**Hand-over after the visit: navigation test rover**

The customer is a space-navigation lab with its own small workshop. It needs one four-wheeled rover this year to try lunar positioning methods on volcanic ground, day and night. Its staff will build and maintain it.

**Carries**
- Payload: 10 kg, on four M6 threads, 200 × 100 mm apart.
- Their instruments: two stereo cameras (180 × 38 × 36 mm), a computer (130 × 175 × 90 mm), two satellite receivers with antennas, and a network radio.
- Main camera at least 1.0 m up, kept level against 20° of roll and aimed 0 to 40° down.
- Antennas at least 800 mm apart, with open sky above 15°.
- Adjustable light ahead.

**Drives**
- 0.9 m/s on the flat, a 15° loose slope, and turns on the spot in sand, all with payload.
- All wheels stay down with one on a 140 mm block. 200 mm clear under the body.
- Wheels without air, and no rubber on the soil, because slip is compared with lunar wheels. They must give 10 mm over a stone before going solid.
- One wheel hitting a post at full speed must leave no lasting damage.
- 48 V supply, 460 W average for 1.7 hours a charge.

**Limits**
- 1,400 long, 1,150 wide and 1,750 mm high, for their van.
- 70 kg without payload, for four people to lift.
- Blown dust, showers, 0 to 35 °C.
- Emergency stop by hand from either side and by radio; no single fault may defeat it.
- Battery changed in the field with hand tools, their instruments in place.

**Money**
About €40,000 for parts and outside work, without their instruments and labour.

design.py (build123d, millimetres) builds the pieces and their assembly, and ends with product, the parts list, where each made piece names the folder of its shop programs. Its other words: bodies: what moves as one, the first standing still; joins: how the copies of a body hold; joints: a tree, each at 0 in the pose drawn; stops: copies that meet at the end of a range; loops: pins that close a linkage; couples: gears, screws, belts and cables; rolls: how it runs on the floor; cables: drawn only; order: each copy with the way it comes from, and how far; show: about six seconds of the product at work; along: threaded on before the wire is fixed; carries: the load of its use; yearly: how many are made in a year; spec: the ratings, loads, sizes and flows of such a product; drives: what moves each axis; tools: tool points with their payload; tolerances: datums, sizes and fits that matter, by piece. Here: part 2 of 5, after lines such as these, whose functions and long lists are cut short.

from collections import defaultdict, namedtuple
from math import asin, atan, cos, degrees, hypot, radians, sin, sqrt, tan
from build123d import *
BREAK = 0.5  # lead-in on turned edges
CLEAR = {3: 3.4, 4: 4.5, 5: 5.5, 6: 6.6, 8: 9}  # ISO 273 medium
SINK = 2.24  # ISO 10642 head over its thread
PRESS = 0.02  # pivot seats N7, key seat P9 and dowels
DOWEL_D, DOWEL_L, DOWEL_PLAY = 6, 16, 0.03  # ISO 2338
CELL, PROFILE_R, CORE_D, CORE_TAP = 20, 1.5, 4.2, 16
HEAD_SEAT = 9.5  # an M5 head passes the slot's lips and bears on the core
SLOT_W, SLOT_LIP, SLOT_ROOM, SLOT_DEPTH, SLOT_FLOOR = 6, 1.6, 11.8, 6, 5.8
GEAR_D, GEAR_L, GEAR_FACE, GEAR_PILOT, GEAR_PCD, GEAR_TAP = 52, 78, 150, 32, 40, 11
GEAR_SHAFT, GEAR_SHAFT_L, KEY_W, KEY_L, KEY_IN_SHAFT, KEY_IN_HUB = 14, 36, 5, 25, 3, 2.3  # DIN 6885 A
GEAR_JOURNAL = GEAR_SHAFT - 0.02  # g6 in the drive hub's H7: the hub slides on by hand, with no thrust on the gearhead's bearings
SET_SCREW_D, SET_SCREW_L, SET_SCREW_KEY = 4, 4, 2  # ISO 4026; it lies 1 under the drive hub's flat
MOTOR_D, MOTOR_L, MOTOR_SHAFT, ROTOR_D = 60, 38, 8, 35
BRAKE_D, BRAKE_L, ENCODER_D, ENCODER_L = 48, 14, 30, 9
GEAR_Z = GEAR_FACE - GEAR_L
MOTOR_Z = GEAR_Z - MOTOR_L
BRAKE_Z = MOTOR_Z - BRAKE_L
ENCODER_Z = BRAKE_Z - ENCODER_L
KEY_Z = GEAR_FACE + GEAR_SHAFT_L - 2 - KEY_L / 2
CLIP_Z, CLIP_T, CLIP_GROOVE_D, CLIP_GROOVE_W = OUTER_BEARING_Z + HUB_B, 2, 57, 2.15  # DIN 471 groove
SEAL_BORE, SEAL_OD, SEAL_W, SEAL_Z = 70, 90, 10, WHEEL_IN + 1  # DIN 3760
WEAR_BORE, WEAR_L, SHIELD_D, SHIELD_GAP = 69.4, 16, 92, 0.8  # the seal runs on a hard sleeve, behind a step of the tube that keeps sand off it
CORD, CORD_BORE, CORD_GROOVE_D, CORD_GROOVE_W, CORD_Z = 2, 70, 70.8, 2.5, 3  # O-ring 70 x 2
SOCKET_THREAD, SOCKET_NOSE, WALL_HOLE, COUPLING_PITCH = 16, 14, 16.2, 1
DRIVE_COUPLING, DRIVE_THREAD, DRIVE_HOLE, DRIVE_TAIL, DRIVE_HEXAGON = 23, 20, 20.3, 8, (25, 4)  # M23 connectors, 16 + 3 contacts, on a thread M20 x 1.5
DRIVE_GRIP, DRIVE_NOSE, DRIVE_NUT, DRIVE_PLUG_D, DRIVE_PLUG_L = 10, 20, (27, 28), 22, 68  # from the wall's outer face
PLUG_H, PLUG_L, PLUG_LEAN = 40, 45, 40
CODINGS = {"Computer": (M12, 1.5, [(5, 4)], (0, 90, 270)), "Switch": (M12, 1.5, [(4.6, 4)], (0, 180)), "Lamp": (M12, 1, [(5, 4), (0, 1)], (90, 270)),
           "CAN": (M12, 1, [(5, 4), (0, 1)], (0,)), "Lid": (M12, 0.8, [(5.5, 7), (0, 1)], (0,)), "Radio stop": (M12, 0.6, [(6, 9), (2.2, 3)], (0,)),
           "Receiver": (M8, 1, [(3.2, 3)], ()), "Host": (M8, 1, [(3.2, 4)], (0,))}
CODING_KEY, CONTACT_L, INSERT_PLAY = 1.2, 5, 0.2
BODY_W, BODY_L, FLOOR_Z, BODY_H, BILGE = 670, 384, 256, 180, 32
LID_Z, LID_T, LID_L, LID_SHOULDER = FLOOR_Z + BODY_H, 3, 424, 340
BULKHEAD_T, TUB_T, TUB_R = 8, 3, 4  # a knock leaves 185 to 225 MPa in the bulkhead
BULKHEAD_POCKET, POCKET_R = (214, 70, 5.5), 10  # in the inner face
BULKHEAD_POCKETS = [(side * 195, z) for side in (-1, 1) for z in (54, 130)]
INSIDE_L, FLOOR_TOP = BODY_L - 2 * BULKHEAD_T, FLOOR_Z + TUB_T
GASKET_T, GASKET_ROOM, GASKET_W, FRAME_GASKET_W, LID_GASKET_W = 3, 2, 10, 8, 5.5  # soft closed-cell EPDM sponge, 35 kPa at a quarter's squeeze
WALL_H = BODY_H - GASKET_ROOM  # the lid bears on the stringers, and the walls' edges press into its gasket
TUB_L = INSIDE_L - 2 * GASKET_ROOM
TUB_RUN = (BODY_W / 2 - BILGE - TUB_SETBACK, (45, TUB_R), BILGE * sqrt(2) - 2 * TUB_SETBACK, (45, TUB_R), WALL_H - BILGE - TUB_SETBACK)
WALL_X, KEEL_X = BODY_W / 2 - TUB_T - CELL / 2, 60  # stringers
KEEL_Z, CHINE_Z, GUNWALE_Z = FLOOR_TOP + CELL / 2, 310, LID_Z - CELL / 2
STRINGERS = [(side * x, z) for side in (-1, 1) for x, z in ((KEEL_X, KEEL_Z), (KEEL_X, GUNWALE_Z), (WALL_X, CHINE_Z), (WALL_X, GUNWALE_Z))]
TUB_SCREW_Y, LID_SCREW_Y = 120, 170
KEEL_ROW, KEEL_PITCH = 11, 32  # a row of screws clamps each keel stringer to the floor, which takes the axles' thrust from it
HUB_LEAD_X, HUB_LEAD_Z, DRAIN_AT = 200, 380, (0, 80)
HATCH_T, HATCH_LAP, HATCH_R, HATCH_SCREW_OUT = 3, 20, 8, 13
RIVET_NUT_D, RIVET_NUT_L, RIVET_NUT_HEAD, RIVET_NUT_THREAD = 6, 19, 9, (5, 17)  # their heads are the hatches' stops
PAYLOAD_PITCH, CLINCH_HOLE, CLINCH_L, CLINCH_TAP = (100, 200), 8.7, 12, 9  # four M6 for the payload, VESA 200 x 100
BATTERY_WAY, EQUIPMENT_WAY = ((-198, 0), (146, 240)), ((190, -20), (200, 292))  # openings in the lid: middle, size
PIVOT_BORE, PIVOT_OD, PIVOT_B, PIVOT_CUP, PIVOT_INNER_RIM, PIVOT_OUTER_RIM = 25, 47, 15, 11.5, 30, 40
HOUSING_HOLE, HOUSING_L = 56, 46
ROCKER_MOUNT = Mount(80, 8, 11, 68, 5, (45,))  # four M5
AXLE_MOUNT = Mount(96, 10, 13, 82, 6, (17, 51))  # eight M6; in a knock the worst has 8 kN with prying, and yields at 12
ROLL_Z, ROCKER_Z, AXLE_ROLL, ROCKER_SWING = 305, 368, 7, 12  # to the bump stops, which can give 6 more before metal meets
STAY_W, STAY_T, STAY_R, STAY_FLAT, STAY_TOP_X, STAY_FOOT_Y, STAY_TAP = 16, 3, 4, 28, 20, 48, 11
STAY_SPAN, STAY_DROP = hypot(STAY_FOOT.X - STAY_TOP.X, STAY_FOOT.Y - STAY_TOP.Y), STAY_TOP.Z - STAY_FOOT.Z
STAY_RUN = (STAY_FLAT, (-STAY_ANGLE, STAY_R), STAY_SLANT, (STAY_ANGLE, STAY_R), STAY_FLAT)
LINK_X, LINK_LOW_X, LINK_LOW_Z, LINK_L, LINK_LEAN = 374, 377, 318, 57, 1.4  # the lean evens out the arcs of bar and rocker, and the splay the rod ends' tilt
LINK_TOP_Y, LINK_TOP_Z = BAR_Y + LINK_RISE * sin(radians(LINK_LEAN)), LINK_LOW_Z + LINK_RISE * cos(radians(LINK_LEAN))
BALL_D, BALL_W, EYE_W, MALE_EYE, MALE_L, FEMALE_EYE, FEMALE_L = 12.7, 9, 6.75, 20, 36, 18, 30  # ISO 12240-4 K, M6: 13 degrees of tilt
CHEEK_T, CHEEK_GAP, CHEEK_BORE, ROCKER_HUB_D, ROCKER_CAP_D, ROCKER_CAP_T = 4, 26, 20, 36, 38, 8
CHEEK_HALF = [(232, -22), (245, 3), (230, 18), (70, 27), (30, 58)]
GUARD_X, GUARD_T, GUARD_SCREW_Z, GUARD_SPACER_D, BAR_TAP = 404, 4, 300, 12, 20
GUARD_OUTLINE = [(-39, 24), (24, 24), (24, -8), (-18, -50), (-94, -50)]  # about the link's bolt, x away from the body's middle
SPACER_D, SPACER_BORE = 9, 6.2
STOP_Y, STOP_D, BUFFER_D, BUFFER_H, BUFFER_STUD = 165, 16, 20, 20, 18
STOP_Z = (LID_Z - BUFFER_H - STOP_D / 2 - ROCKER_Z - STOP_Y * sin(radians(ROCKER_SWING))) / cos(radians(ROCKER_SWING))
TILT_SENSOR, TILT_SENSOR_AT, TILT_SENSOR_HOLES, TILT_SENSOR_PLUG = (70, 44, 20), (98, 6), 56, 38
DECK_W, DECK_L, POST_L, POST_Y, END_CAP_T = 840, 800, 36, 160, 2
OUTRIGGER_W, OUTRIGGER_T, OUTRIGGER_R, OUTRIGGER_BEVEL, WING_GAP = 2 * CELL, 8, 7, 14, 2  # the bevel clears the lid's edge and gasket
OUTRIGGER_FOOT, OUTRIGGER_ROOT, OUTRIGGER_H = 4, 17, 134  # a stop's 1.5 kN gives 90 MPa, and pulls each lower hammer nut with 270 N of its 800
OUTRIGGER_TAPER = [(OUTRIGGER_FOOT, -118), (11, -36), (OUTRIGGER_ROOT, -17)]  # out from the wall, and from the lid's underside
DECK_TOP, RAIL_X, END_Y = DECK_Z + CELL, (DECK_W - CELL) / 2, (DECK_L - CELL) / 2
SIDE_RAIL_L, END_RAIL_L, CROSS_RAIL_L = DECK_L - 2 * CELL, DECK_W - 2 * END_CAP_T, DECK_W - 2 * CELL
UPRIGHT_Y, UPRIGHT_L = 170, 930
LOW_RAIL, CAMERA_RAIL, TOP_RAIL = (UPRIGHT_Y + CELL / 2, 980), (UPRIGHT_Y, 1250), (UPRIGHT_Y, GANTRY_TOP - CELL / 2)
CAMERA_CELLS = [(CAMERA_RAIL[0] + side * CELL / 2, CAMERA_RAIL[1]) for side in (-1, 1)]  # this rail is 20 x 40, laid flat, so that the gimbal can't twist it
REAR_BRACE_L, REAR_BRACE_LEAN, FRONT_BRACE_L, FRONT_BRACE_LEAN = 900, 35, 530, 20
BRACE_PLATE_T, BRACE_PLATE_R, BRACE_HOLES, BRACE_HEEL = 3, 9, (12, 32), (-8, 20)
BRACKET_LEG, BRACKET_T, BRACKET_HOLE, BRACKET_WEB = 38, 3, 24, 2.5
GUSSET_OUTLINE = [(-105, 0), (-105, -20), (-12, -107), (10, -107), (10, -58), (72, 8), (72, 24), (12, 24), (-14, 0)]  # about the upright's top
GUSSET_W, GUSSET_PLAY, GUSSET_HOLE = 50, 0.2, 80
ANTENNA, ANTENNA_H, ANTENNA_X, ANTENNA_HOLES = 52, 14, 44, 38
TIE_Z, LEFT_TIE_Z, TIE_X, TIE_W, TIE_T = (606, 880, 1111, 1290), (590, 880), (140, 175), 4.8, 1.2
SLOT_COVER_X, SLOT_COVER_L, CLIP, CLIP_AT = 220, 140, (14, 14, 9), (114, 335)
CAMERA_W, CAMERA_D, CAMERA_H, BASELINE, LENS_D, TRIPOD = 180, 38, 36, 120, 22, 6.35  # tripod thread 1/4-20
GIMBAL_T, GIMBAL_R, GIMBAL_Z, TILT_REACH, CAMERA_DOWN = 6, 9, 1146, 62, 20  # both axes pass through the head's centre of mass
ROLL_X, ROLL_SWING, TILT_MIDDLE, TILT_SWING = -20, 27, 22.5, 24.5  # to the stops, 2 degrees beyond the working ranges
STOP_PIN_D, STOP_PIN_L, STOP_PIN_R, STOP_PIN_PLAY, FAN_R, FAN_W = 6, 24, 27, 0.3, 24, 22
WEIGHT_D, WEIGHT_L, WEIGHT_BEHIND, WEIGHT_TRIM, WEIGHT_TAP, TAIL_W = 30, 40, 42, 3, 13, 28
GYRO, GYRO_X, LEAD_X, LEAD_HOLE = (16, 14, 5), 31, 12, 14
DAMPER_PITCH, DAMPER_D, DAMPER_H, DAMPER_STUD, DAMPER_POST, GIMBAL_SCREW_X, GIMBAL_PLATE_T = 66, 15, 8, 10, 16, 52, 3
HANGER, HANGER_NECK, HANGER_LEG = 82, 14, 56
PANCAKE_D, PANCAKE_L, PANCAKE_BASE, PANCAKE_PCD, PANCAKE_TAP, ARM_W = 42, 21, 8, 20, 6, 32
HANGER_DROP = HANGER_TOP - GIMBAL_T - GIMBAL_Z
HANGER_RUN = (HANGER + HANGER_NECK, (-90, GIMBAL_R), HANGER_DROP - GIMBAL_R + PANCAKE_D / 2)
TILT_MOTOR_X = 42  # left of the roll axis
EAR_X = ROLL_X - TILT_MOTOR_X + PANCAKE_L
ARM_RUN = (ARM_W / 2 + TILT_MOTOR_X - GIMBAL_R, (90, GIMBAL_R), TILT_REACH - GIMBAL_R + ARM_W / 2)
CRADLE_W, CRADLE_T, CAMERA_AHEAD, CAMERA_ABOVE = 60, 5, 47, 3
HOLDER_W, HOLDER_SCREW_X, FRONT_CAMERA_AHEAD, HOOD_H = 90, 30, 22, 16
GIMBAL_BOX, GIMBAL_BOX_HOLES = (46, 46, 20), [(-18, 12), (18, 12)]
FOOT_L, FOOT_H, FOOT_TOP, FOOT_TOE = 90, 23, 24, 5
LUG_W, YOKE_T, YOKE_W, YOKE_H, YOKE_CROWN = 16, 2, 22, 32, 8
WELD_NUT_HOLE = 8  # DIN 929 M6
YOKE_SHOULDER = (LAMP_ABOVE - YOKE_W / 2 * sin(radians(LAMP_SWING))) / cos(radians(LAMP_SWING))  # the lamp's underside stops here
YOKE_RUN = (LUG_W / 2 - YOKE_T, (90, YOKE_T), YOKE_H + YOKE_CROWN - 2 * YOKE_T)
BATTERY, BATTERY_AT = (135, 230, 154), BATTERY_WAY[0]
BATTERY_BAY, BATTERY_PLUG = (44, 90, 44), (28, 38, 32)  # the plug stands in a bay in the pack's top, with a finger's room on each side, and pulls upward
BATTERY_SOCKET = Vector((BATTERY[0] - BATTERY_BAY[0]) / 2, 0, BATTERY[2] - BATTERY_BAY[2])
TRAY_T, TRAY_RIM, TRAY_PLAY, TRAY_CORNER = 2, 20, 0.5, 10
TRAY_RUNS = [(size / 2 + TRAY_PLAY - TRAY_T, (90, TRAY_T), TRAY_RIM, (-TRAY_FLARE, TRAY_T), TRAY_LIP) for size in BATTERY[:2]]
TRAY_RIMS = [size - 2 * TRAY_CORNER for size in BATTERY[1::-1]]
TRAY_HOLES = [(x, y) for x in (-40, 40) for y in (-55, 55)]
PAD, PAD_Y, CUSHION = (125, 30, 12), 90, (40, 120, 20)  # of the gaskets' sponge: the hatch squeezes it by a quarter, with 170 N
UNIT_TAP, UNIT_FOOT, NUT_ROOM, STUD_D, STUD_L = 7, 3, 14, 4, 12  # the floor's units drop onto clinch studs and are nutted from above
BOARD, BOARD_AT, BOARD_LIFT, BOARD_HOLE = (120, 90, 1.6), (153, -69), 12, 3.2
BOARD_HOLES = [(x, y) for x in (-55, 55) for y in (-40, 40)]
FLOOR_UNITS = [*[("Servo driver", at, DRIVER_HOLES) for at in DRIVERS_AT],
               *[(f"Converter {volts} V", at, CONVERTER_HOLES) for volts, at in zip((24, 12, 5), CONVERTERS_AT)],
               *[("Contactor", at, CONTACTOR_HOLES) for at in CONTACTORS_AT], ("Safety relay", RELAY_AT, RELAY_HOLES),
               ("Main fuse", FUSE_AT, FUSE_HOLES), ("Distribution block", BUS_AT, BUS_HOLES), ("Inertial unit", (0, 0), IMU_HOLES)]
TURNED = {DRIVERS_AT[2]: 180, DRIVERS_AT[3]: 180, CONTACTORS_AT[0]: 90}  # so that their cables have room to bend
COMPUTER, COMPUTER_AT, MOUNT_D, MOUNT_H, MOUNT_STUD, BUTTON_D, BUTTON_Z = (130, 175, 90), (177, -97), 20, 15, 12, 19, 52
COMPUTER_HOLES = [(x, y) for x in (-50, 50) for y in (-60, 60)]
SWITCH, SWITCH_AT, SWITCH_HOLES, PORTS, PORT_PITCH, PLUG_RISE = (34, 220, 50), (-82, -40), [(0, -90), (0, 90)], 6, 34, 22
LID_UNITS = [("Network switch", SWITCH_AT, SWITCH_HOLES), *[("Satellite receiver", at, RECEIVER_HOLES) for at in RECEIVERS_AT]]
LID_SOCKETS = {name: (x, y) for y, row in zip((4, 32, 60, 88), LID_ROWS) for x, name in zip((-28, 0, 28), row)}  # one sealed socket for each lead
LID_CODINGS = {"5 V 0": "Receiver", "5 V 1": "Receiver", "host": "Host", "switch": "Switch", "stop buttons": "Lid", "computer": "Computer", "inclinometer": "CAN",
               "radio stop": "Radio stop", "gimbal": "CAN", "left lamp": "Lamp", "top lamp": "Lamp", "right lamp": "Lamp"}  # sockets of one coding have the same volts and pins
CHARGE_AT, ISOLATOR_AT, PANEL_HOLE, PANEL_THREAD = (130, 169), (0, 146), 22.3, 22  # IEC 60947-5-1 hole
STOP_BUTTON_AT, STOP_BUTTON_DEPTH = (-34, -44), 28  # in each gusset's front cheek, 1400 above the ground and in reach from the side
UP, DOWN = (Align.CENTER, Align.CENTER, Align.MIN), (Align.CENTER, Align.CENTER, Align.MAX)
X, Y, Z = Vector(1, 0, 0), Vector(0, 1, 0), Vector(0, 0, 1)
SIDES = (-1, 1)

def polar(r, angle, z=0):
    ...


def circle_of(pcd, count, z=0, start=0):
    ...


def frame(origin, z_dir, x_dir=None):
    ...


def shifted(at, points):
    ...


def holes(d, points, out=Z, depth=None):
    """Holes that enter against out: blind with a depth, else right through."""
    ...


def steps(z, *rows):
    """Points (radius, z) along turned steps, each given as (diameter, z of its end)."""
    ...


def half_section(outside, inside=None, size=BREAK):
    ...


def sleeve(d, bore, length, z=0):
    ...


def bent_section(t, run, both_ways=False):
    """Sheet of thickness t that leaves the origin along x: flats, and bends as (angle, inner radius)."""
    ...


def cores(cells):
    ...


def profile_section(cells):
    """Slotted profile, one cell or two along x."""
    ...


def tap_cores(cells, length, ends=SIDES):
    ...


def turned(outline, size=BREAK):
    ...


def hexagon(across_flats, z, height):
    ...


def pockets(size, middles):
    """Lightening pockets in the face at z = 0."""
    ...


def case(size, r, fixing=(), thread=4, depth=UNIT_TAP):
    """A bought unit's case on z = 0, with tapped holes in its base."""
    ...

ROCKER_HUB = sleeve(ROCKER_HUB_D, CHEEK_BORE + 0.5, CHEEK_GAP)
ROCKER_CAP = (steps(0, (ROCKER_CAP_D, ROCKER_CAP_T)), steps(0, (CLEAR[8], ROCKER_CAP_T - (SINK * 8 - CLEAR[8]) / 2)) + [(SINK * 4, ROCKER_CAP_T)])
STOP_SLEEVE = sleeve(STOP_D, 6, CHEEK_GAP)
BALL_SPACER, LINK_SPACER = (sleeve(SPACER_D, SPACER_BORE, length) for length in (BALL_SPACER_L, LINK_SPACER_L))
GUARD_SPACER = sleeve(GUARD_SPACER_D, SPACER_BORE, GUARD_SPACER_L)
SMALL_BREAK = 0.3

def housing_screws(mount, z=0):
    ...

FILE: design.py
def stay_plan(length):
    with BuildSketch() as plan:
        RectangleRounded(length, STAY_W, STAY_W / 2 - 2, align=(Align.MIN, Align.CENTER))
        with Locations((STAY_W / 2, 0), (length - STAY_W / 2, 0)):
            Circle(CLEAR[4] / 2, mode=Mode.SUBTRACT)
    return plan.sketch


def make_stay():
    with BuildPart() as stay:
        extrude(bent_section(STAY_T, STAY_RUN), STAY_W / 2, both=True)
        extrude(Plane.XZ * stay_plan(STAY_SPAN + STAY_W), 2 * STAY_DROP, both=True, mode=Mode.INTERSECT)
    return stay.part


def make_guard_plate():
    with BuildPart() as guard:
        with BuildSketch() as plan:
            Polygon(*GUARD_OUTLINE[::-1], align=None)
            fillet(plan.vertices(), 3)
        extrude(amount=GUARD_T)
        holes(CLEAR[6], [(0, 0), (0, GUARD_SCREW_Z - LINK_LOW_Z)])
    return guard.part


LINK_BOLTS, STOP_SCREWS = ([(end * y, z) for end in SIDES] for y, z in ((LINK_TOP_Y, LINK_TOP_Z - ROCKER_Z), (STOP_Y, STOP_Z)))
CHEEK_BOLTS = LINK_BOLTS + STOP_SCREWS
SENSOR_SCREWS = [(-TILT_SENSOR_AT[0] + side * TILT_SENSOR_HOLES / 2, TILT_SENSOR_AT[1]) for side in SIDES]


def make_rocker_cheek():
    with BuildPart() as cheek:
        with BuildSketch() as plan:
            Polygon(*CHEEK_HALF, *[(-x, y) for x, y in CHEEK_HALF[::-1]], align=None)
            fillet(plan.vertices(), 5)
        extrude(amount=CHEEK_T)
        holes(CHEEK_BORE, [(0, 0)])
        holes(SPACER_BORE, CHEEK_BOLTS)
        holes(4, SENSOR_SCREWS)
    return cheek.part


def make_rocker_hub():
    return turned(ROCKER_HUB)


def make_rocker_cap():
    return turned(ROCKER_CAP)


def make_stop_sleeve():
    return turned(STOP_SLEEVE, SMALL_BREAK)


def make_ball_spacer():
    return turned(BALL_SPACER, SMALL_BREAK)


def make_link_spacer():
    return turned(LINK_SPACER, SMALL_BREAK)


def make_guard_spacer():
    return turned(GUARD_SPACER, SMALL_BREAK)


# ================================================================ body
def pivot_holes(mount, y):
    """(diameter, x, y) for a cartridge whose axis is at height y."""
    return [(HOUSING_HOLE, 0, y)] + [(CLEAR[mount.screw], p.X, y + p.Y) for p in housing_screws(mount)]


def facing(at):
    return Rot(0, 0, TURNED.get(at, 0))


def unit_screws(units):
    return [tuple((Pos(*at) * facing(at) * Pos(*p)).position)[:2] for _, at, fixing in units for p in fixing]


KEEL_SCREWS = [(side * KEEL_X, (k - (KEEL_ROW - 1) / 2) * KEEL_PITCH) for side in SIDES for k in range(KEEL_ROW)]
FLOOR_HOLES = ([(CLEAR[5], *p) for p in KEEL_SCREWS] + [(CLEAR[4], *p) for p in shifted(BATTERY_AT, TRAY_HOLES)]
               + [(STUD_D, *p) for p in unit_screws(FLOOR_UNITS)] + [(CLEAR[3], *p) for p in shifted(BOARD_AT, BOARD_HOLES)] + [(WALL_HOLE, *DRAIN_AT)])
OUTRIGGER_SCREW_Y = [POST_Y + y for y, _ in cores(2)]
WALL_HOLES = pivot_holes(ROCKER_MOUNT, ROCKER_Z - FLOOR_Z) + [(CLEAR[5], end * y, z - FLOOR_Z) for end in SIDES for y in (TUB_SCREW_Y, *OUTRIGGER_SCREW_Y) for z in (CHINE_Z, GUNWALE_Z)]


def hole_plan(rows):
    with BuildSketch() as plan:
        for d, x, y in rows:
            with Locations((x, y)):
                Circle(d / 2)
    return plan.sketch


def make_tub():
    with BuildPart() as tub:
        extrude(Plane.XZ * bent_section(TUB_T, TUB_RUN, True), TUB_L / 2, both=True)
        extrude(hole_plan(FLOOR_HOLES), TUB_T, mode=Mode.SUBTRACT)
        extrude(Plane.YZ * hole_plan(WALL_HOLES), BODY_W, both=True, mode=Mode.SUBTRACT)
    return tub.part


def body_section():
    with BuildSketch() as plan:
        Rectangle(BODY_W, WALL_H, align=(Align.CENTER, Align.MIN))
        chamfer(plan.vertices().group_by(Axis.Y)[0], BILGE)
        fillet(plan.vertices().filter_by(lambda v: v.Y < BODY_H / 2), TUB_R + TUB_T)
    return plan.sketch


def make_tub_gasket():
    outline, half = body_section(), [(BODY_W / 2 - BILGE - GASKET_W / 2, GASKET_W), (BODY_W / 2 - GASKET_W, BILGE + GASKET_W / 2), (BODY_W / 2 - GASKET_W, BODY_H)]
    with BuildPart() as gasket:
        with BuildSketch():
            add(outline)
            Polygon(*half, *[(-x, y) for x, y in half[::-1]], align=None, mode=Mode.SUBTRACT)
            with Locations(*[(x, z - FLOOR_Z) for x, z in STRINGERS]):
                Rectangle(CELL, CELL, mode=Mode.SUBTRACT)
        extrude(amount=GASKET_T)
    return gasket.part


def make_bulkhead():
    with BuildPart() as bulkhead:
        extrude(body_section(), BULKHEAD_T)
        extrude(hole_plan(pivot_holes(AXLE_MOUNT, ROLL_Z - FLOOR_Z)), BULKHEAD_T, mode=Mode.SUBTRACT)
        holes(CLEAR[5], [(x, z - FLOOR_Z) for x, z in STRINGERS])
        holes(DRIVE_HOLE, [(side * HUB_LEAD_X, HUB_LEAD_Z - FLOOR_Z) for side in SIDES])
        pockets(BULKHEAD_POCKET, BULKHEAD_POCKETS)
    return bulkhead.part


LID_SCREWS = [(side * x, end * LID_SCREW_Y) for side in SIDES for x in (KEEL_X, WALL_X) for end in SIDES]
LID_SCREWS += [(side * WALL_X, 0) for side in SIDES]  # these keep the lid on its gasket against the battery's cushion


def lid_shell(name):
    return CODINGS[LID_CODINGS[name]][0]


def make_lid():
    with BuildPart() as lid:  # its wings cover the rockers; its corners are cut away for the outriggers and the rockers' tips
        with BuildSketch() as plan:
            Rectangle(DECK_W + 4, 2 * (POST_Y - WING_GAP) - OUTRIGGER_W)
            Rectangle(2 * LID_SHOULDER, LID_L)
            fillet(plan.vertices(), 3)
            for at, size in (BATTERY_WAY, EQUIPMENT_WAY):
                with Locations(at):
                    RectangleRounded(*size, HATCH_R, mode=Mode.SUBTRACT)
        extrude(amount=LID_T)
        holes(CLEAR[5], LID_SCREWS)
        holes(CLEAR[4], unit_screws(LID_UNITS))
        holes(RIVET_NUT_D, hatch_screws(*BATTERY_WAY) + hatch_screws(*EQUIPMENT_WAY))
        holes(PANEL_HOLE, [ISOLATOR_AT])
        holes(WALL_HOLE, [CHARGE_AT])
        for name, at in LID_SOCKETS.items():
            holes(lid_shell(name).hole, [at])
    return lid.part


def outrigger_pair(x, y):
    return [Vector(x, y, z) for z, _ in cores(2)]


GUNWALE_SCREWS, CHINE_SCREWS = outrigger_pair(OUTRIGGER_ROOT, GUNWALE_Z - LID_Z), outrigger_pair(OUTRIGGER_FOOT, CHINE_Z - LID_Z)
POST_SCREWS, BUFFER_SEAT = outrigger_pair(RAIL_X - BODY_W / 2, 0), Vector(LINK_X - BODY_W / 2, 0)


def outrigger_section():
    reach = (DECK_W - BODY_W) / 2
    with BuildSketch() as section:
        Polygon((0, -OUTRIGGER_H), (OUTRIGGER_FOOT, -OUTRIGGER_H), *OUTRIGGER_TAPER, (OUTRIGGER_ROOT, 0), (reach, 0), (reach, OUTRIGGER_T),
                (OUTRIGGER_BEVEL, OUTRIGGER_T), (0, OUTRIGGER_T - OUTRIGGER_BEVEL), align=None)
        fillet([section.vertices().sort_by_distance(corner)[0] for corner in (*OUTRIGGER_TAPER[:2], (OUTRIGGER_ROOT, 0))], OUTRIGGER_R)
    return section.sketch


def make_outrigger():
    with BuildPart() as outrigger:  # x outward, y up; it takes a deck post and a bump stop into both stringers of a wall, so that the lid carries neither
        extrude(outrigger_section(), OUTRIGGER_W / 2, both=True)
        with Locations(*[frame(p + X, X) for p in GUNWALE_SCREWS]):  # the countersinks run out into the fillet
            CounterSinkHole(CLEAR[5] / 2, SINK * 5 / 2 + 1, counter_sink_angle=90)
        holes(CLEAR[5], CHINE_SCREWS, X)
        holes(CLEAR[5], POST_SCREWS, Y)
        holes(CLEAR[6], [BUFFER_SEAT], Y)
    return outrigger.part


def hatch_screws(at, size):
    """Three along each side of an opening and two at each end."""
    sides = [(side * (size[0] / 2 + HATCH_SCREW_OUT), k * (size[1] / 2 - 2 * HATCH_LAP)) for side in SIDES for k in (-1, 0, 1)]
    ends = [(side * (size[0] / 2 - HATCH_SCREW_OUT), end * (size[1] / 2 + HATCH_SCREW_OUT)) for side in SIDES for end in SIDES]
    return shifted(at, sides + ends)


def frame_gasket(size, r, width=FRAME_GASKET_W):
    with BuildPart() as gasket:
        with BuildSketch():
            RectangleRounded(*[w + 2 * width for w in size], r + width)
            RectangleRounded(*size, r, mode=Mode.SUBTRACT)
        extrude(amount=GASKET_T)
    return gasket.part


def make_lid_gasket():
    return frame_gasket((BODY_W - 2 * TUB_T, INSIDE_L), BREAK, LID_GASKET_W)


def make_battery_gasket():
    return frame_gasket(BATTERY_WAY[1], HATCH_R)


def make_equipment_gasket():
    return frame_gasket(EQUIPMENT_WAY[1], HATCH_R)


PAYLOAD_HOLES = shifted(BATTERY_AT, [(a * PAYLOAD_PITCH[0] / 2, b * PAYLOAD_PITCH[1] / 2) for a in SIDES for b in SIDES])


def hatch_plate(at, size):
    with BuildSketch() as plan:
        with Locations(at):
            RectangleRounded(*[w + 2 * HATCH_LAP for w in size], HATCH_R)
    extrude(plan.sketch, HATCH_T)
    holes(CLEAR[4], hatch_screws(at, size))


def make_battery_hatch():
    with BuildPart() as hatch:  # the payload bolts to it and comes off with it
        hatch_plate(*BATTERY_WAY)
        holes(CLINCH_HOLE, PAYLOAD_HOLES)
    return hatch.part


def make_equipment_hatch():
    with BuildPart() as hatch:  # the computer comes off with it
        hatch_plate(*EQUIPMENT_WAY)
        holes(CLEAR[6], shifted(COMPUTER_AT, COMPUTER_HOLES))
    return hatch.part


def make_battery_tray():
    with BuildPart() as tray:
        for plane, run, rim in zip((Plane.XZ, Plane.YZ), TRAY_RUNS, TRAY_RIMS):
            extrude(plane * bent_section(TRAY_T, run, True), rim / 2, both=True)
        holes(CLEAR[4], TRAY_HOLES)
    return tray.part


def make_battery_pad():
    with BuildPart() as pad:
        case(PAD, 6)
    return pad.part


def make_battery_cushion():
    with BuildPart() as cushion:
        case(CUSHION, 6)
    return cushion.part


# ================================================================ profiles, each centred on its length along z
def make_stringer():
    with BuildPart() as stringer:
        extrude(profile_section(1), INSIDE_L / 2, both=True)
        tap_cores(1, INSIDE_L)
    return stringer.part


def make_post():
    with BuildPart() as post:
        extrude(profile_section(2), POST_L / 2, both=True)
        tap_cores(2, POST_L, (-1,))
    return post.part


def make_side_rail():
    with BuildPart() as rail:
        extrude(profile_section(2), SIDE_RAIL_L / 2, both=True)
        tap_cores(2, SIDE_RAIL_L)
    return rail.part


END_RAIL_HOLES = [(x, CELL / 2, side * RAIL_X) for side in SIDES for x, _ in cores(2)]
UPRIGHT_HOLES = [(y - UPRIGHT_Y, CELL / 2, z - DECK_TOP - UPRIGHT_L / 2) for y, z in (LOW_RAIL, *CAMERA_CELLS, TOP_RAIL)]


def make_end_rail():
    with BuildPart() as rail:
        extrude(profile_section(2), END_RAIL_L / 2, both=True)
        holes(CLEAR[5], END_RAIL_HOLES, Y)
        holes(HEAD_SEAT, END_RAIL_HOLES, Y, SLOT_DEPTH)
    return rail.part


def upright_seats(side):
    """On the outer face; the top rail's screw bears on the webs between the slots instead."""
    return [(x, -side * y, z) for x, y, z in UPRIGHT_HOLES[:-1]]


def make_upright(side):
    with BuildPart() as upright:
        extrude(profile_section(2), UPRIGHT_L / 2, both=True)
        holes(CLEAR[5], UPRIGHT_HOLES, Y)
        holes(HEAD_SEAT, upright_seats(side), Y * -side, SLOT_DEPTH)
    return upright.part


def make_left_upright():
    return make_upright(-1)


def make_right_upright():
    return make_upright(1)


def make_cross_rail():
    with BuildPart() as rail:
        extrude(profile_section(1), CROSS_RAIL_L / 2, both=True)
        tap_cores(1, CROSS_RAIL_L)
    return rail.part


def make_camera_rail():
    with BuildPart() as rail:
        extrude(profile_section(2), CROSS_RAIL_L / 2, both=True)
        tap_cores(2, CROSS_RAIL_L)
    return rail.part


def make_rear_brace():
    with BuildPart() as brace:
        extrude(profile_section(1), REAR_BRACE_L / 2, both=True)
    return brace.part


def make_front_brace():
    with BuildPart() as brace:
        extrude(profile_section(1), FRONT_BRACE_L / 2, both=True)
    return brace.part


def make_brace_plate():
    spots = [*[(u, 0) for u in BRACE_HOLES], BRACE_HEEL]
    with BuildPart() as plate:
        with BuildSketch():
            Polygon(*spots, align=None)
            offset(amount=BRACE_PLATE_R)
        extrude(amount=BRACE_PLATE_T)
        holes(CLEAR[5], spots)
    return plate.part

def make_gusset(front):
    seat, reach = max(y for _, y in GUSSET_OUTLINE), -GUSSET_OUTLINE[0][0] + CELL
    corner = (Align.MAX, Align.MAX, Align.CENTER)
    with BuildPart() as gusset:  # x outward, y up; it drops over the gantry's corner
        with BuildSketch() as plan:
            Polygon(*GUSSET_OUTLINE, align=None)
            fillet(plan.vertices().filter_by(lambda v: v.Y != 0), 3)
        extrude(amount=GUSSET_W / 2, both=True)
        with Locations((CELL / 2 + GUSSET_PLAY, 0)):
            Box(CELL + 2 * GUSSET_PLAY, reach, 2 * (CELL + GUSSET_PLAY), align=corner, mode=Mode.SUBTRACT)  # upright
            Box(reach, CELL, CELL + 2 * GUSSET_PLAY, align=corner, mode=Mode.SUBTRACT)  # top rail
        with Locations((-CELL / 2, CELL)):
            Box(reach, CELL, CELL + 2 * GUSSET_PLAY, align=corner, mode=Mode.SUBTRACT)
        with Locations((0, -CELL)):
            Box(reach, reach, 2 * (CELL + GUSSET_PLAY), align=corner, mode=Mode.SUBTRACT)  # open between the cheeks
        with Locations((CELL / 2 + 4, 0)):
            Box(CELL, reach, 11, align=corner, mode=Mode.SUBTRACT)  # way for the rail's screw head
        with Locations((CELL, seat - 12)):
            Box(reach, 24, GUSSET_W - 20, align=(Align.MIN, Align.MAX, Align.CENTER), mode=Mode.SUBTRACT)  # window under the seat
        holes(CLEAR[5], [(0, -GUSSET_HOLE), (-GUSSET_HOLE, -CELL / 2)])
        holes(2.3, [(ANTENNA_X + side * ANTENNA_HOLES / 2, seat, side * ANTENNA_HOLES / 2) for side in SIDES], Y, 10)
        holes(PANEL_HOLE, [Vector(STOP_BUTTON_AT) + front * GUSSET_W / 2], front, GUSSET_W / 2)
    return gusset.part


def make_left_gusset():
    return make_gusset(Z)


def make_right_gusset():
    return make_gusset(-Z)


# ================================================================ gimbal, camera holders, lamp mounts
DAMPERS = [(a * DAMPER_PITCH / 2, b * DAMPER_PITCH / 2) for a in SIDES for b in SIDES]
CATCHES, CATCH_HOLE, CATCH_PLAY = [(0, end * DAMPER_PITCH / 2) for end in SIDES], 6, 1  # bolts that catch the gimbal if a damper tears
GIMBAL_SCREWS = [(side * GIMBAL_SCREW_X, y) for side in SIDES for y, _ in cores(2)]


def pancake_screws(z=0):
    return circle_of(PANCAKE_PCD, 4, z, 45)


def make_gimbal_plate():
    with BuildPart() as plate:
        with BuildSketch():
            RectangleRounded(HANGER, HANGER, 8)
            RectangleRounded(2 * GIMBAL_SCREW_X + CELL, 2 * CELL, 8)
        extrude(amount=GIMBAL_PLATE_T)
        holes(CLEAR[4], DAMPERS + CATCHES)
        holes(CLEAR[5], GIMBAL_SCREWS)
    return plate.part


def motor_pad(width, length):
    """A round end about the origin with a gimbal motor's holes; the strip runs on toward +x."""
    with BuildSketch() as plan:
        Circle(width / 2)
        Rectangle(length, width, align=(Align.MIN, Align.CENTER))
        with Locations(*pancake_screws()):
            Circle(CLEAR[3] / 2, mode=Mode.SUBTRACT)
    return plan.sketch


def pad_offcut(width):
    with BuildSketch() as plan:
        Rectangle(width, width)
        add(motor_pad(width, width), mode=Mode.SUBTRACT)
    return plan.sketch


def arc_slot(r, middle, swing, width):
    with BuildSketch() as plan:
        with BuildLine(mode=Mode.PRIVATE) as path:
            CenterArc((0, 0), r, middle - swing, 2 * swing)
        SlotArc(path.edge(), width)
    return plan.sketch


def stop_slot(middle, swing):
    """The stop pin runs free in it, and meets its ends after this swing."""
    return arc_slot(STOP_PIN_R, middle, swing - degrees(STOP_PIN_PLAY / STOP_PIN_R), STOP_PIN_D + 2 * STOP_PIN_PLAY)


def roll_fan():
    with BuildSketch() as plan:
        add(arc_slot(FAN_R, 90, ROLL_SWING, FAN_W))
        add(stop_slot(90, ROLL_SWING), mode=Mode.SUBTRACT)
    return plan.sketch


def hanger_plan(reach):
    with BuildSketch() as plan:
        RectangleRounded(HANGER, HANGER, 8, align=(Align.MIN, Align.CENTER))
        with Locations((HANGER / 2, HANGER / 2)):
            Rectangle(reach - HANGER / 2, HANGER_LEG, align=(Align.MIN, Align.MAX))
        with Locations(*shifted((HANGER / 2, 0), DAMPERS)):
            Circle(CLEAR[4] / 2, mode=Mode.SUBTRACT)
        with Locations(*[(HANGER / 2 - y, x) for x, y in CATCHES]):
            Circle(CATCH_HOLE / 2, mode=Mode.SUBTRACT)
        with Locations(*[(HANGER / 2 - y, x) for x, y in GIMBAL_BOX_HOLES]):
            Circle(CLEAR[3] / 2, mode=Mode.SUBTRACT)
    return plan.sketch


def leg_offcut():
    """The hanger's leg keeps its width round the bend, and then tapers to the roll motor's pad."""
    end, edge = -PANCAKE_D / 2, ROLL_X + HANGER / 2 - HANGER_LEG
    with BuildSketch() as plan:
        add(pad_offcut(PANCAKE_D))
        Polygon((end, edge), (HANGER_DROP - 2 * GIMBAL_R, edge), (0, end), (end, end), align=None)
    return plan.sketch


def make_gimbal_hanger():
    with BuildPart() as hanger:  # x rearward, y up
        extrude(bent_section(GIMBAL_T, HANGER_RUN), HANGER / 2, both=True)
        extrude(Plane.XZ * hanger_plan(2 * HANGER), 2 * HANGER_DROP, both=True, mode=Mode.INTERSECT)
        extrude(Plane((HANGER + HANGER_NECK, -HANGER_DROP, -ROLL_X), x_dir=Y, z_dir=X) * leg_offcut(), CELL, mode=Mode.SUBTRACT)
        holes(CLEAR[3], [(HANGER, STOP_PIN_R - HANGER_DROP, -ROLL_X)], X)
    return hanger.part


def make_roll_arm():
    with BuildPart() as arm:
        extrude(bent_section(GIMBAL_T, ARM_RUN), ARM_W / 2, both=True)
        extrude(Plane((ARM_W / 2, 0, 0), x_dir=X, z_dir=Y) * pad_offcut(ARM_W), GIMBAL_T, mode=Mode.SUBTRACT)
        extrude(Plane((ARM_W / 2 + TILT_MOTOR_X, GIMBAL_T + TILT_REACH, 0), x_dir=-Y, z_dir=X) * pad_offcut(ARM_W), GIMBAL_T, mode=Mode.SUBTRACT)
        extrude(Plane((ARM_W / 2, 0, 0), x_dir=X, z_dir=Y) * roll_fan(), GIMBAL_T)
        holes(CLEAR[3], [(ARM_W, GIMBAL_T + TILT_REACH - STOP_PIN_R, 0)], X)
    return arm.part


def make_camera_cradle():
    back, floor = CAMERA_AHEAD - CAMERA_D / 2, CAMERA_ABOVE - CAMERA_H / 2
    with BuildSketch() as ear:
        with Locations((-(WEIGHT_BEHIND + WEIGHT_TRIM + STOP_PIN_R) / 2, 0)):
            SlotCenterToCenter(WEIGHT_BEHIND + WEIGHT_TRIM - STOP_PIN_R, TAIL_W)
        add(motor_pad(ARM_W, back))
        add(arc_slot(FAN_R, 180 + TILT_MIDDLE, TILT_SWING, FAN_W))
        add(stop_slot(180 + TILT_MIDDLE, TILT_SWING), mode=Mode.SUBTRACT)
        with Locations((-WEIGHT_BEHIND, 0)):  # the counterweight slides here to trim the balance
            SlotCenterToCenter(2 * WEIGHT_TRIM, CLEAR[5], mode=Mode.SUBTRACT)
    with BuildPart() as cradle:  # about the tilt axis
        with BuildSketch(Plane.XZ.offset(-back)):
            half = [(CRADLE_W / 2, floor - CRADLE_T), (-EAR_X, -ARM_W / 2), (-EAR_X, ARM_W / 2)]
            Polygon(*half, *[(-x, z) for x, z in half[::-1]], align=None)
        extrude(amount=CRADLE_T)
        with BuildSketch(Plane.XY.offset(floor)):
            with Locations((0, back)):
                Trapezoid(CRADLE_W, CAMERA_D - 6, 60, align=(Align.CENTER, Align.MIN))
        extrude(amount=-CRADLE_T)
        extrude(Plane.YZ.offset(EAR_X) * ear.sketch, CRADLE_T)
        holes(CLEAR[6], [(0, CAMERA_AHEAD, floor)])
        holes(LEAD_HOLE, [(LEAD_X, back, 0)], Y)
    return cradle.part


COUNTERWEIGHT = steps(0, (WEIGHT_D, WEIGHT_L))


def make_counterweight():
    with BuildPart() as weight:
        revolve(half_section(COUNTERWEIGHT), Axis.Z)
        holes(5, [(0, 0, 0)], -Z, WEIGHT_TAP)
    return weight.part


def make_camera_holder():
    back, nose, roof = FRONT_CAMERA_AHEAD - CAMERA_D / 2, FRONT_CAMERA_AHEAD + CAMERA_D / 2, CRADLE_T + CAMERA_H + 0.5
    heel = -CELL / 2 - CRADLE_T
    with BuildPart() as holder:  # about the top of the front rail
        with BuildSketch(Plane.YZ):
            Polygon((heel, -CELL), (-CELL / 2, -CELL), (-CELL / 2, 0), (nose - 6, 0), (nose - 6, CRADLE_T), (back, CRADLE_T), (back, roof), (nose, roof),
                    (nose, roof + HOOD_H), (back, roof + HOOD_H), (back - 10, roof), (back - 10, 2 * CRADLE_T), (heel, CRADLE_T), align=None)
        extrude(amount=HOLDER_W / 2, both=True)
        holes(CLEAR[6], [(0, FRONT_CAMERA_AHEAD, 0)], -Z, CRADLE_T)
        holes(CLEAR[5], [(side * HOLDER_SCREW_X, heel, -CELL / 2) for side in SIDES], -Y)
    return holder.part


def make_lamp_foot():
    half = [(FOOT_L / 2, 0), (FOOT_L / 2, FOOT_TOE), (FOOT_TOP / 2, FOOT_H)]
    with BuildPart() as foot:
        with BuildSketch(Plane.XZ):
            Polygon(*half, *[(-x, z) for x, z in half[::-1]], align=None)
        extrude(amount=CELL / 2, both=True)
        with GridLocations(FOOT_L - CELL, 1, 2, 1):  # keys in the rail's slot
            Box(CELL, SLOT_W - 0.4, SLOT_LIP, align=DOWN)
        holes(CLEAR[5], [(0, 0)])
    return foot.part


def yoke_leg(length):
    """A gabled end about the pivot; the leg runs on toward -x."""
    half = [(-length, -YOKE_W / 2), (YOKE_SHOULDER, -YOKE_W / 2), (YOKE_CROWN, -YOKE_W / 5)]
    with BuildSketch() as plan:
        Polygon(*half, *[(x, -y) for x, y in half[::-1]], align=None)
        Circle(SPACER_BORE / 2, mode=Mode.SUBTRACT)
    return plan.sketch


def make_lamp_yoke():
    with BuildPart() as yoke:  # y is up
        extrude(bent_section(YOKE_T, YOKE_RUN, True), YOKE_W / 2, both=True)
        extrude(Plane((0, YOKE_H, 0), x_dir=Y, z_dir=X) * yoke_leg(YOKE_H), YOKE_W, both=True, mode=Mode.INTERSECT)
        holes(CLEAR[5], [(0, 0, 0)], Y)
        holes(WELD_NUT_HOLE, [(LUG_W / 2 + YOKE_T, YOKE_H, 0)], X, YOKE_T)
    return yoke.part


# ================================================================ standard parts
CAP_HEAD = {4: (7, 3), 5: (8.5, 4), 6: (10, 5), 8: (13, 6)}  # ISO 4762: head, key
BUTTON_HEAD = {3: (5.7, 2), 4: (7.6, 2.5), 5: (9.5, 3), 6: (10.5, 4)}  # ISO 7380: head, key
NUTS = {4: (7, 3.2, 5), 6: (10, 5.2, 7), 8: (13, 6.8, 9.2)}  # across flats, hexagon, height over a nylon insert
THIN_NUT_H, WASHER, WASHER_M6 = 3, (10, 5.3, 1), (12, 6.4, 1.6)  # ISO 4035 M6; ISO 7089 M5 and the bonded seal; ISO 7089 M6


def make_screw(kind, d, length):
    shank = [(0.4 * d, -length), (d / 2, 0.1 * d - length)]
    head, key = (CAP_HEAD if kind == "Cap" else BUTTON_HEAD).get(d, (0, 5))
    if kind == "Cap":
        outline = shank + [(d / 2, 0), (head / 2, 0), (head / 2, 0.9 * d), (0.45 * head, d)]
    elif kind == "Button":
        outline = shank + [(d / 2, 0), (head / 2, 0), (head / 2, 0.08 * d), (0.42 * head, 0.3 * d), (0.24 * head, 0.55 * d)]
    else:
        outline = shank + [(d / 2, (1 - SINK) * d / 2), (SINK * d / 2, 0)]
    with BuildPart() as screw:
        revolve(half_section(outline, size=0), Axis.Z)
        extrude(**hexagon(key, outline[-1][1], -0.45 * d), mode=Mode.SUBTRACT)
    return screw.part


def make_set_screw():
    with BuildPart() as screw:
        Cylinder(SET_SCREW_D / 2, SET_SCREW_L, align=DOWN)
        chamfer(screw.edges().sort_by(Axis.Z)[0], BREAK)
        extrude(**hexagon(SET_SCREW_KEY, 0, -0.4 * SET_SCREW_L), mode=Mode.SUBTRACT)
    return screw.part


def make_catch_bolt():
    with BuildPart() as bolt:  # ISO 4017 M4 x 40, threaded to the head
        revolve(half_section([(1.6, -40), (2, -39.6), (2, 0)], size=0), Axis.Z)
        extrude(**hexagon(7, 0, 2.8))
    return bolt.part


def make_tapping_screw():
    return turned(([(0.3, -19), (1.45, -16.7), (1.45, 0), (2.75, 0), (2.75, 1.4), (1.8, 2.4)],), 0)


def make_nut(d, thin=False, locking=False):
    across, height, over = NUTS[d]
    with BuildPart() as nut:
        extrude(**hexagon(across, 0, THIN_NUT_H if thin else height))
        if locking:
            Cylinder(0.45 * across, over, align=UP)
        Hole(d / 2)
    return nut.part


def make_hammer_nut():
    length, width, under, neck = 10, 5.8, 3.1, 1.3
    with BuildPart() as nut:  # two corners are round, so that it turns a quarter in the slot
        for across, height in ((length, -under), (width, neck)):
            with BuildSketch() as plan:
                Rectangle(width, across)
                fillet([v for v in plan.vertices() if v.X * v.Y > 0], width * 0.45)
            extrude(amount=height)
        with BuildSketch(Plane.YZ):
            Polygon((1 - length / 2, -under), (length / 2 - 1, -under), (length, length / 2 + 1 - under), (-length, length / 2 + 1 - under), align=None)
        extrude(amount=width, both=True, mode=Mode.INTERSECT)
        Hole(5 / 2)
    return nut.part


def make_tapped_hexagon(d, across, length):
    with BuildPart() as piece:
        extrude(**hexagon(across, 0, length))
        Hole(d / 2)
    return piece.part


def make_weld_nut():
    with BuildPart() as nut:
        extrude(**hexagon(11, 0, 5))
        Cylinder(WELD_NUT_HOLE / 2 - 0.05, 0.75, align=DOWN)  # centring collar
        Hole(6 / 2)
    return nut.part


def make_rivet_nut():
    start, end = RIVET_NUT_THREAD  # drawn without the bulge that setting raises
    return turned((steps(-RIVET_NUT_L, (RIVET_NUT_D, 0), (RIVET_NUT_HEAD, GASKET_ROOM)), steps(-RIVET_NUT_L, (0, -end), (4, -start), (4.8, GASKET_ROOM))), 0)


def make_payload_nut():
    return turned((steps(-1.4, (CLINCH_HOLE, 0), (11, 4), (7.8, CLINCH_L)), steps(-1.4, (6, CLINCH_TAP), (0, CLINCH_L))), 0)


def make_clinch_stud():
    return turned(([(STUD_D / 2, 0), (STUD_D / 2, STUD_L - BREAK), (STUD_D / 2 - BREAK, STUD_L)],), 0)


def make_dowel():
    return turned((steps(0, (DOWEL_D, DOWEL_L)),), 0.1 * DOWEL_D)


def make_stop_pin():
    return turned(sleeve(STOP_PIN_D, 3, STOP_PIN_L), SMALL_BREAK)


def make_corner_bracket():
    with BuildPart() as bracket:
        with BuildSketch(Plane.XZ):
            Polygon((0, 0), (BRACKET_LEG, 0), (BRACKET_LEG, BRACKET_T), (BRACKET_T, BRACKET_LEG), (0, BRACKET_LEG), align=None)
        extrude(amount=CELL / 2, both=True)
        with Locations((BRACKET_T, 0, BRACKET_T)):
            Box(BRACKET_LEG, CELL - 2 * BRACKET_WEB, BRACKET_LEG, align=(Align.MIN, Align.CENTER, Align.MIN), mode=Mode.SUBTRACT)
        holes(CLEAR[5], [(BRACKET_HOLE, 0, 0)])
        holes(CLEAR[5], [(0, 0, BRACKET_HOLE)], X)
    return bracket.part


def make_end_cap():
    with BuildPart() as cap:
        case((2 * CELL, CELL, END_CAP_T), PROFILE_R)
        with Locations(*cores(2)):
            Cylinder(CORE_D / 2 + 0.04, 4.5, align=DOWN)  # barbed pegs, drawn plain
    return cap.part


def make_inner_ring(bore, rim, width):
    return turned(sleeve(rim + 1, bore, width))


def make_outer_ring(rim, outer_rim, outside, width):
    with BuildPart() as ring:  # with its balls and seals
        revolve(half_section(*sleeve(outside, outer_rim - 0.6, width)), Axis.Z)
        revolve(half_section(*sleeve(outer_rim, rim + 1.1, width - 2 * BREAK, BREAK), size=0), Axis.Z)
    return ring.part


RACE_R, RACE_SLOPE = 18.7, tan(radians(16))  # a 32005's outer raceway, from the ring's back


def make_taper_cup():
    return turned((steps(0, (PIVOT_OD, PIVOT_CUP)), [(RACE_R + z * RACE_SLOPE + 0.04, z) for z in (0, PIVOT_CUP)]))


def make_taper_cone():
    rollers = [(RACE_R + z * RACE_SLOPE, z) for z in (1.5, PIVOT_CUP)]  # with their cage as one cone
    return turned((steps(0, (PIVOT_INNER_RIM, 1.5)) + rollers + steps(PIVOT_B - 2, (36, PIVOT_B)), steps(0, (PIVOT_BORE, PIVOT_B))))


PLIER_HOLE = 2.5


def make_retaining_ring():
    back, lug, lug_w, gap = 5.8, 7.4, 5, 6.3  # DIN 471, 60 x 2
    inner, across = CLIP_GROOVE_D / 2, (gap + lug_w) / 2
    with BuildPart() as ring:
        with BuildSketch() as flat:
            with Locations((0, 0.2 * back)):
                Circle(inner + 0.8 * back)
            with Locations(*[(side * across, -0.6 * inner) for side in SIDES]):
                Rectangle(lug_w, inner + lug, align=(Align.CENTER, Align.MAX))
            Circle(inner + lug, mode=Mode.INTERSECT)
            Circle(inner, mode=Mode.SUBTRACT)
            Rectangle(gap, inner + 2 * lug, align=(Align.CENTER, Align.MAX), mode=Mode.SUBTRACT)
            fillet(flat.vertices(), 0.15 * back)
            with Locations(*[(side * across, -sqrt((inner + lug - PLIER_HOLE) ** 2 - across**2)) for side in SIDES]):
                Circle(PLIER_HOLE / 2, mode=Mode.SUBTRACT)
        extrude(amount=CLIP_T)
    return ring.part


def make_lip_seal(bore, outside, width):
    lip, rim = bore / 2 - 0.2, outside / 2 + 0.2  # tight on the land and in the bore; the dust lip lies at z = 0
    with BuildPart() as seal:
        with BuildSketch(Plane.XZ):
            Polygon((lip, 0), (rim, 0), (rim, width - 1), (rim - 1, width), (rim - 2.5, width), (rim - 2.5, 2.5), (lip + 3.5, 2.5), (lip + 3.5, width - 1),
                    (lip + 1.5, width - 1), (lip, width - 2.5), (lip, width - 3.5), (lip + 1.2, 1.5), (lip, 0.6), align=None)
        revolve(axis=Axis.Z)
    return seal.part


def make_wear_sleeve():
    return turned(sleeve(SEAL_BORE, WEAR_BORE, WEAR_L), 0)


def make_o_ring(bore):
    with BuildPart() as ring:
        Torus((bore + CORD) / 2, CORD / 2)
    return ring.part


def make_key(width=KEY_W):
    with BuildPart() as key:
        with BuildSketch():
            SlotOverall(KEY_L, width)
        extrude(amount=KEY_W)
    return key.part


def make_rod_end(female):
    with BuildPart() as end:  # the eye's axis is y, the shank points down
        Cylinder((FEMALE_EYE if female else MALE_EYE) / 2, EYE_W, rotation=(90, 0, 0))
        fillet(end.edges().filter_by(GeomType.CIRCLE), 1)
        if female:
            revolve(half_section([(5, -FEMALE_L), (5, -13), (3, -BALL_D / 2 - 1)], size=0), Axis.Z)
            extrude(**hexagon(11, -FEMALE_L, 5))
            holes(6, [(0, 0, -FEMALE_L)], -Z, 12)
        else:
            revolve(half_section(steps(-MALE_L, (6, -BALL_D / 2 - 1))), Axis.Z)
        Sphere(BALL_D / 2 + 0.03, rotation=(90, 0, 0), mode=Mode.SUBTRACT)
    return end.part


def make_rod_end_ball():
    with BuildPart() as ball:
        Sphere(BALL_D / 2, rotation=(90, 0, 0))
        Box(2 * BALL_D, BALL_W, 2 * BALL_D, mode=Mode.INTERSECT)
        holes(6, [(0, 0, 0)], Y)
    return ball.part


def make_lower_plate(d, t, thread, stud):
    with BuildPart() as plate:
        Cylinder(d / 2 - 0.3, t, align=UP)
        Cylinder(thread / 2, stud, align=DOWN)
        chamfer(plate.faces().sort_by(Axis.Z)[0].edges(), 0.12 * thread)
    return plate.part


def make_upper_plate(height, *sizes):
    lower = make_lower_plate(*sizes)
    with BuildPart() as plate:
        with Locations(Location((0, 0, height), (180, 0, 0))):
            add(lower)
    return plate.part


def make_rubber(d, tip, z0, z1):
    return turned(([(tip / 2, z0), (d / 2, z1)],), 0)


def make_drain_plug():
    with BuildPart() as plug:
        revolve(half_section(steps(-8, (SOCKET_THREAD, 0))), Axis.Z)
        extrude(**hexagon(19, 0, 5))
        holes(10, [(0, 0, -8)], -Z, 10)
    return plug.part


def contact_plan(coding, play=0):
    shell, contact, rings, keys = CODINGS[coding]
    with BuildSketch() as plan:
        with Locations(*[p for circle, count in rings for p in circle_of(circle, count, start=180 / count)]):
            Circle((contact + play / 2) / 2)
        for angle in keys:
            with Locations(polar(shell.insert / 2, angle)):
                Circle((CODING_KEY + play) / 2)
    return plan.sketch


def make_wall_socket(coding):
    """It comes from inside with its lead; its flange and sealing ring lie on the wall's inner face at z = 0."""
    shell, contacts = CODINGS[coding][0], contact_plan(coding, INSERT_PLAY)
    with BuildPart() as socket:
        revolve(half_section(steps(-shell.face, (shell.thread, 0), (shell.flange, 3), (shell.thread - 2, shell.tail)), steps(-shell.face, (shell.coupling, -1), (0, shell.tail)), SMALL_BREAK), Axis.Z)
        with BuildSketch():
            Circle((shell.insert - INSERT_PLAY) / 2)
            add(contacts, mode=Mode.SUBTRACT)
        extrude(amount=BREAK - shell.face)
    return socket.part


def make_straight_plug(coding):
    shell, contacts = CODINGS[coding][0], contact_plan(coding)
    outside = steps(-shell.reach, (shell.coupling, 0), (shell.plug_d, 10), (shell.plug_d - 2, shell.plug_l - 10)) + [(shell.plug_d / 3, shell.plug_l)]
    with BuildPart() as plug:  # its coupling screw turns on the body, and is drawn as one with it
        revolve(half_section(outside, steps(-shell.reach, (shell.insert, 0), (0, shell.plug_l)), SMALL_BREAK), Axis.Z)
        extrude(contacts, CONTACT_L, dir=-Z)
    return plug.part


def make_drive_socket():
    with BuildPart() as socket:  # its hexagon and sealing ring lie on the wall's outer face at z = 0; drawn without its contacts
        revolve(half_section(steps(-DRIVE_TAIL, (DRIVE_THREAD, 0), (DRIVE_COUPLING, DRIVE_NOSE))), Axis.Z)
        extrude(**hexagon(DRIVE_HEXAGON[0], 0, DRIVE_HEXAGON[1]))
    return socket.part


def make_drive_plug():
    outside = steps(DRIVE_GRIP, DRIVE_NUT, (DRIVE_PLUG_D, DRIVE_PLUG_L - 16)) + [(DRIVE_PLUG_D / 4, DRIVE_PLUG_L)]
    return turned((outside, steps(DRIVE_GRIP, (DRIVE_COUPLING, DRIVE_NOSE + 1), (0, DRIVE_PLUG_L))))


def make_panel_socket():
    with BuildPart() as socket:
        revolve(half_section(steps(-8, (SOCKET_THREAD, 0), (SOCKET_NOSE, 10))), Axis.Z)
        extrude(**hexagon(19, 0, 3))
    return socket.part


def make_hub_plug():
    with BuildPart() as plug:
        revolve(half_section(steps(DRIVE_GRIP, DRIVE_NUT, (DRIVE_PLUG_D, PLUG_H + DRIVE_PLUG_D / 2))), Axis.Z)
        with Locations(frame((0, 0, PLUG_H), X)):
            Cone(DRIVE_PLUG_D / 2 - 1.5, DRIVE_PLUG_D / 4, PLUG_L, align=UP)
        holes(DRIVE_COUPLING, [(0, 0, 0)], -Z, DRIVE_NOSE + 1)
    return plug.part


def make_clamping_lever():
    with BuildPart() as lever:
        revolve(half_section(steps(-25, (6, 0), (10, 4), (14, 20))), Axis.Z)
        with BuildSketch(Plane.XZ) as handle:
            Polygon((4, 9), (45, 25), (44, 30), (4, 19), align=None)
            fillet(handle.vertices().sort_by(Axis.X)[-2:], 1.5)
        extrude(amount=4, both=True)
    return lever.part


def make_cable_tie(cells, room):
    with BuildPart() as tie:  # round a rail, with room for the cables on one face
        with BuildSketch():
            with Locations((0, room / 2)):
                RectangleRounded(cells * CELL + 2 * TIE_T, CELL + room + 2 * TIE_T, PROFILE_R + TIE_T)
                RectangleRounded(cells * CELL, CELL + room, PROFILE_R, mode=Mode.SUBTRACT)
            with Locations((cores(cells)[-1][0], CELL / 2 + room + 3)):
                Rectangle(8, 5)
        extrude(amount=TIE_W)
    return tie.part


def make_slot_cover():
    edge = SLOT_W / 2
    half = [(edge - 0.7, -0.8), (edge - 0.7, -2.8), (edge - 0.3, -2.8), (edge + 0.4, -SLOT_LIP), (edge, -SLOT_LIP), (edge, 0)]
    with BuildPart() as cover:  # it keeps a cable in a rail's slot
        with BuildSketch(Plane.YZ):
            Polygon(*half, *[(-y, z) for y, z in half[::-1]], align=None)
        extrude(amount=SLOT_COVER_L / 2, both=True)
    return cover.part


def make_cable_clip():
    with BuildPart() as clip:  # its hook is drawn shut
        case((*CLIP[:2], 2), 2)
        Box(6, 9, CLIP[2], align=UP)
        holes(4.5, [(0, 0, 5)], X)
    return clip.part


# ================================================================ the hub's gear motor, in the hub's frame
GEAR_ROOM, STAGE_L, PLANET_L, PLANET_D, PLANET_PCD = 45, 18, 13, 16, 26.2
GEAR_STAGES = [GEAR_Z + 5 + k * STAGE_L for k in range(3)]
STAGE_END = GEAR_STAGES[-1] + STAGE_L
BRAKE_DISC_Z = MOTOR_Z - 8


def make_gearhead_case():
    with BuildPart() as gearhead:
        revolve(half_section(steps(GEAR_Z, (GEAR_D, GEAR_FACE), (GEAR_PILOT - 0.04, GEAR_FACE + 4)),
                             steps(GEAR_Z, (MOTOR_SHAFT + 4, GEAR_STAGES[0] - 0.1), (GEAR_ROOM, STAGE_END + 0.1), (GEAR_JOURNAL + 0.06, GEAR_FACE + 4))), Axis.Z)
        holes(5, circle_of(GEAR_PCD, 4, GEAR_FACE), Z, GEAR_TAP)
    return gearhead.part


KEY_SEAT = frame((GEAR_SHAFT / 2 - KEY_IN_SHAFT, 0, KEY_Z), X, Z)


def make_planet_carrier():
    with BuildPart() as carrier:  # three stages, 5, 5 and 3 to 1, drawn alike and without teeth
        for z in GEAR_STAGES:
            with Locations(*circle_of(PLANET_PCD, 3, z)):
                Cylinder(PLANET_D / 2, PLANET_L, align=UP)
            revolve(half_section(steps(z + PLANET_L, (GEAR_ROOM - 1, z + STAGE_L))), Axis.Z)
        revolve(half_section(steps(STAGE_END - 1, (GEAR_JOURNAL, GEAR_FACE + GEAR_SHAFT_L))), Axis.Z)
        add(KEY_SEAT * make_key(KEY_W - PRESS), mode=Mode.SUBTRACT)
    return carrier.part


def make_motor_case():
    return turned((steps(MOTOR_Z, (MOTOR_D, GEAR_Z)), steps(MOTOR_Z, (MOTOR_SHAFT + 0.06, MOTOR_Z + 5), (MOTOR_D - 4, GEAR_Z - 5), (MOTOR_SHAFT + 0.06, GEAR_Z))))


def make_motor_stator():
    return turned(sleeve(MOTOR_D - 4, ROTOR_D + 1, MOTOR_L - 14, MOTOR_Z + 7), 2)


def make_motor_rotor():
    return turned((steps(ENCODER_Z + 3, (MOTOR_SHAFT, BRAKE_DISC_Z), (BRAKE_D - 10, BRAKE_DISC_Z + 3), (MOTOR_SHAFT, MOTOR_Z + 5.1), (12, MOTOR_Z + 10), (ROTOR_D, GEAR_Z - 10),
                         (12, GEAR_Z - 5.1), (MOTOR_SHAFT, GEAR_STAGES[0]), (PLANET_PCD - PLANET_D - 0.2, GEAR_STAGES[0] + PLANET_L - 1)),))


def make_brake():
    return turned((steps(BRAKE_Z, (BRAKE_D, MOTOR_Z)), steps(BRAKE_Z, (12, BRAKE_DISC_Z - 0.2), (BRAKE_D - 6, BRAKE_DISC_Z + 3.2), (12, MOTOR_Z))))


def make_encoder():
    return turned((steps(ENCODER_Z, (ENCODER_D, BRAKE_Z)), steps(ENCODER_Z, (0, ENCODER_Z + 2), (MOTOR_SHAFT + 1, BRAKE_Z))))


# ================================================================ other bought units; their plugs stand on top, PORT_H high
PORT_H = 8
DRIVER_PORTS = {"power": (-20, -18), "can in": (2, -18), "can out": (20, -18), "hub": (-6, 18), "brake": (18, 18)}
CONVERTER_PORTS = {"in": (-16, 12), "out": (-16, -12), "out 2": (12, -12)}
CONTACTOR_PORTS = {"in": (10, 0), "out": (-10, 0), "coil": (0, -13), "mirror": (0, 13)}
RELAY_PORTS = {name: (24 * k - 36, y) for y, row in ((-28, ("relay 1", "relay 2", "coil")), (28, ("stop buttons", "radio stop", "mirror 0", "mirror 1"))) for k, name in enumerate(row)}
FUSE_PORTS = {"in": (-12, -11), "out": (12, -11), "charge in": (-12, 11), "charge out": (12, 11)}
BUS_PORTS = {name: (24 * k - 48, y) for y, row in ((-14, ("drive 0", "drive 1", "24 V", "12 V", "5 V")), (14, ("return", "aux", "drive 3", "drive 2", "drives"))) for k, name in enumerate(row)}
IMU_PORTS = {"can in": (8, 0), "can out": (-8, 0)}
BATTERY_PORTS = {name: BATTERY_SOCKET + Vector(BATTERY_PLUG[0] / 2, y, 20) for name, y in (("minus", -12), ("plus", 0), ("charge", 12))}
RECEIVER_PORTS = {"antenna": (-22, 16), "power": (-22, -14), "data": (10, 0)}
BOARD_ROWS = {35: {"relay 2": -42, "left lamp": -28, "top lamp": -14, "right lamp": 0, "relay 1": 13, "coil": 26, "computer": 44},
              -35: {"host": -45, "gimbal": -30, "can": -14, "brake 0": 0, "brake 3": 10, "brake 2": 20, "brake 1": 30, "24 V": 44}}
BOARD_PORTS = {name: (x, y) for y, row in BOARD_ROWS.items() for name, x in row.items()}
SWITCH_PORTS = [(0, (k - (PORTS - 1) / 2) * PORT_PITCH) for k in range(PORTS)]
COMPUTER_PORTS = [(y, z) for z in (24, 50) for y in (-60, -20, 20, 60)]


def plugs(ports, z):
    with Locations(*[(x, y, z) for x, y in ports.values()]):
        Box(12, 10, PORT_H, align=UP)
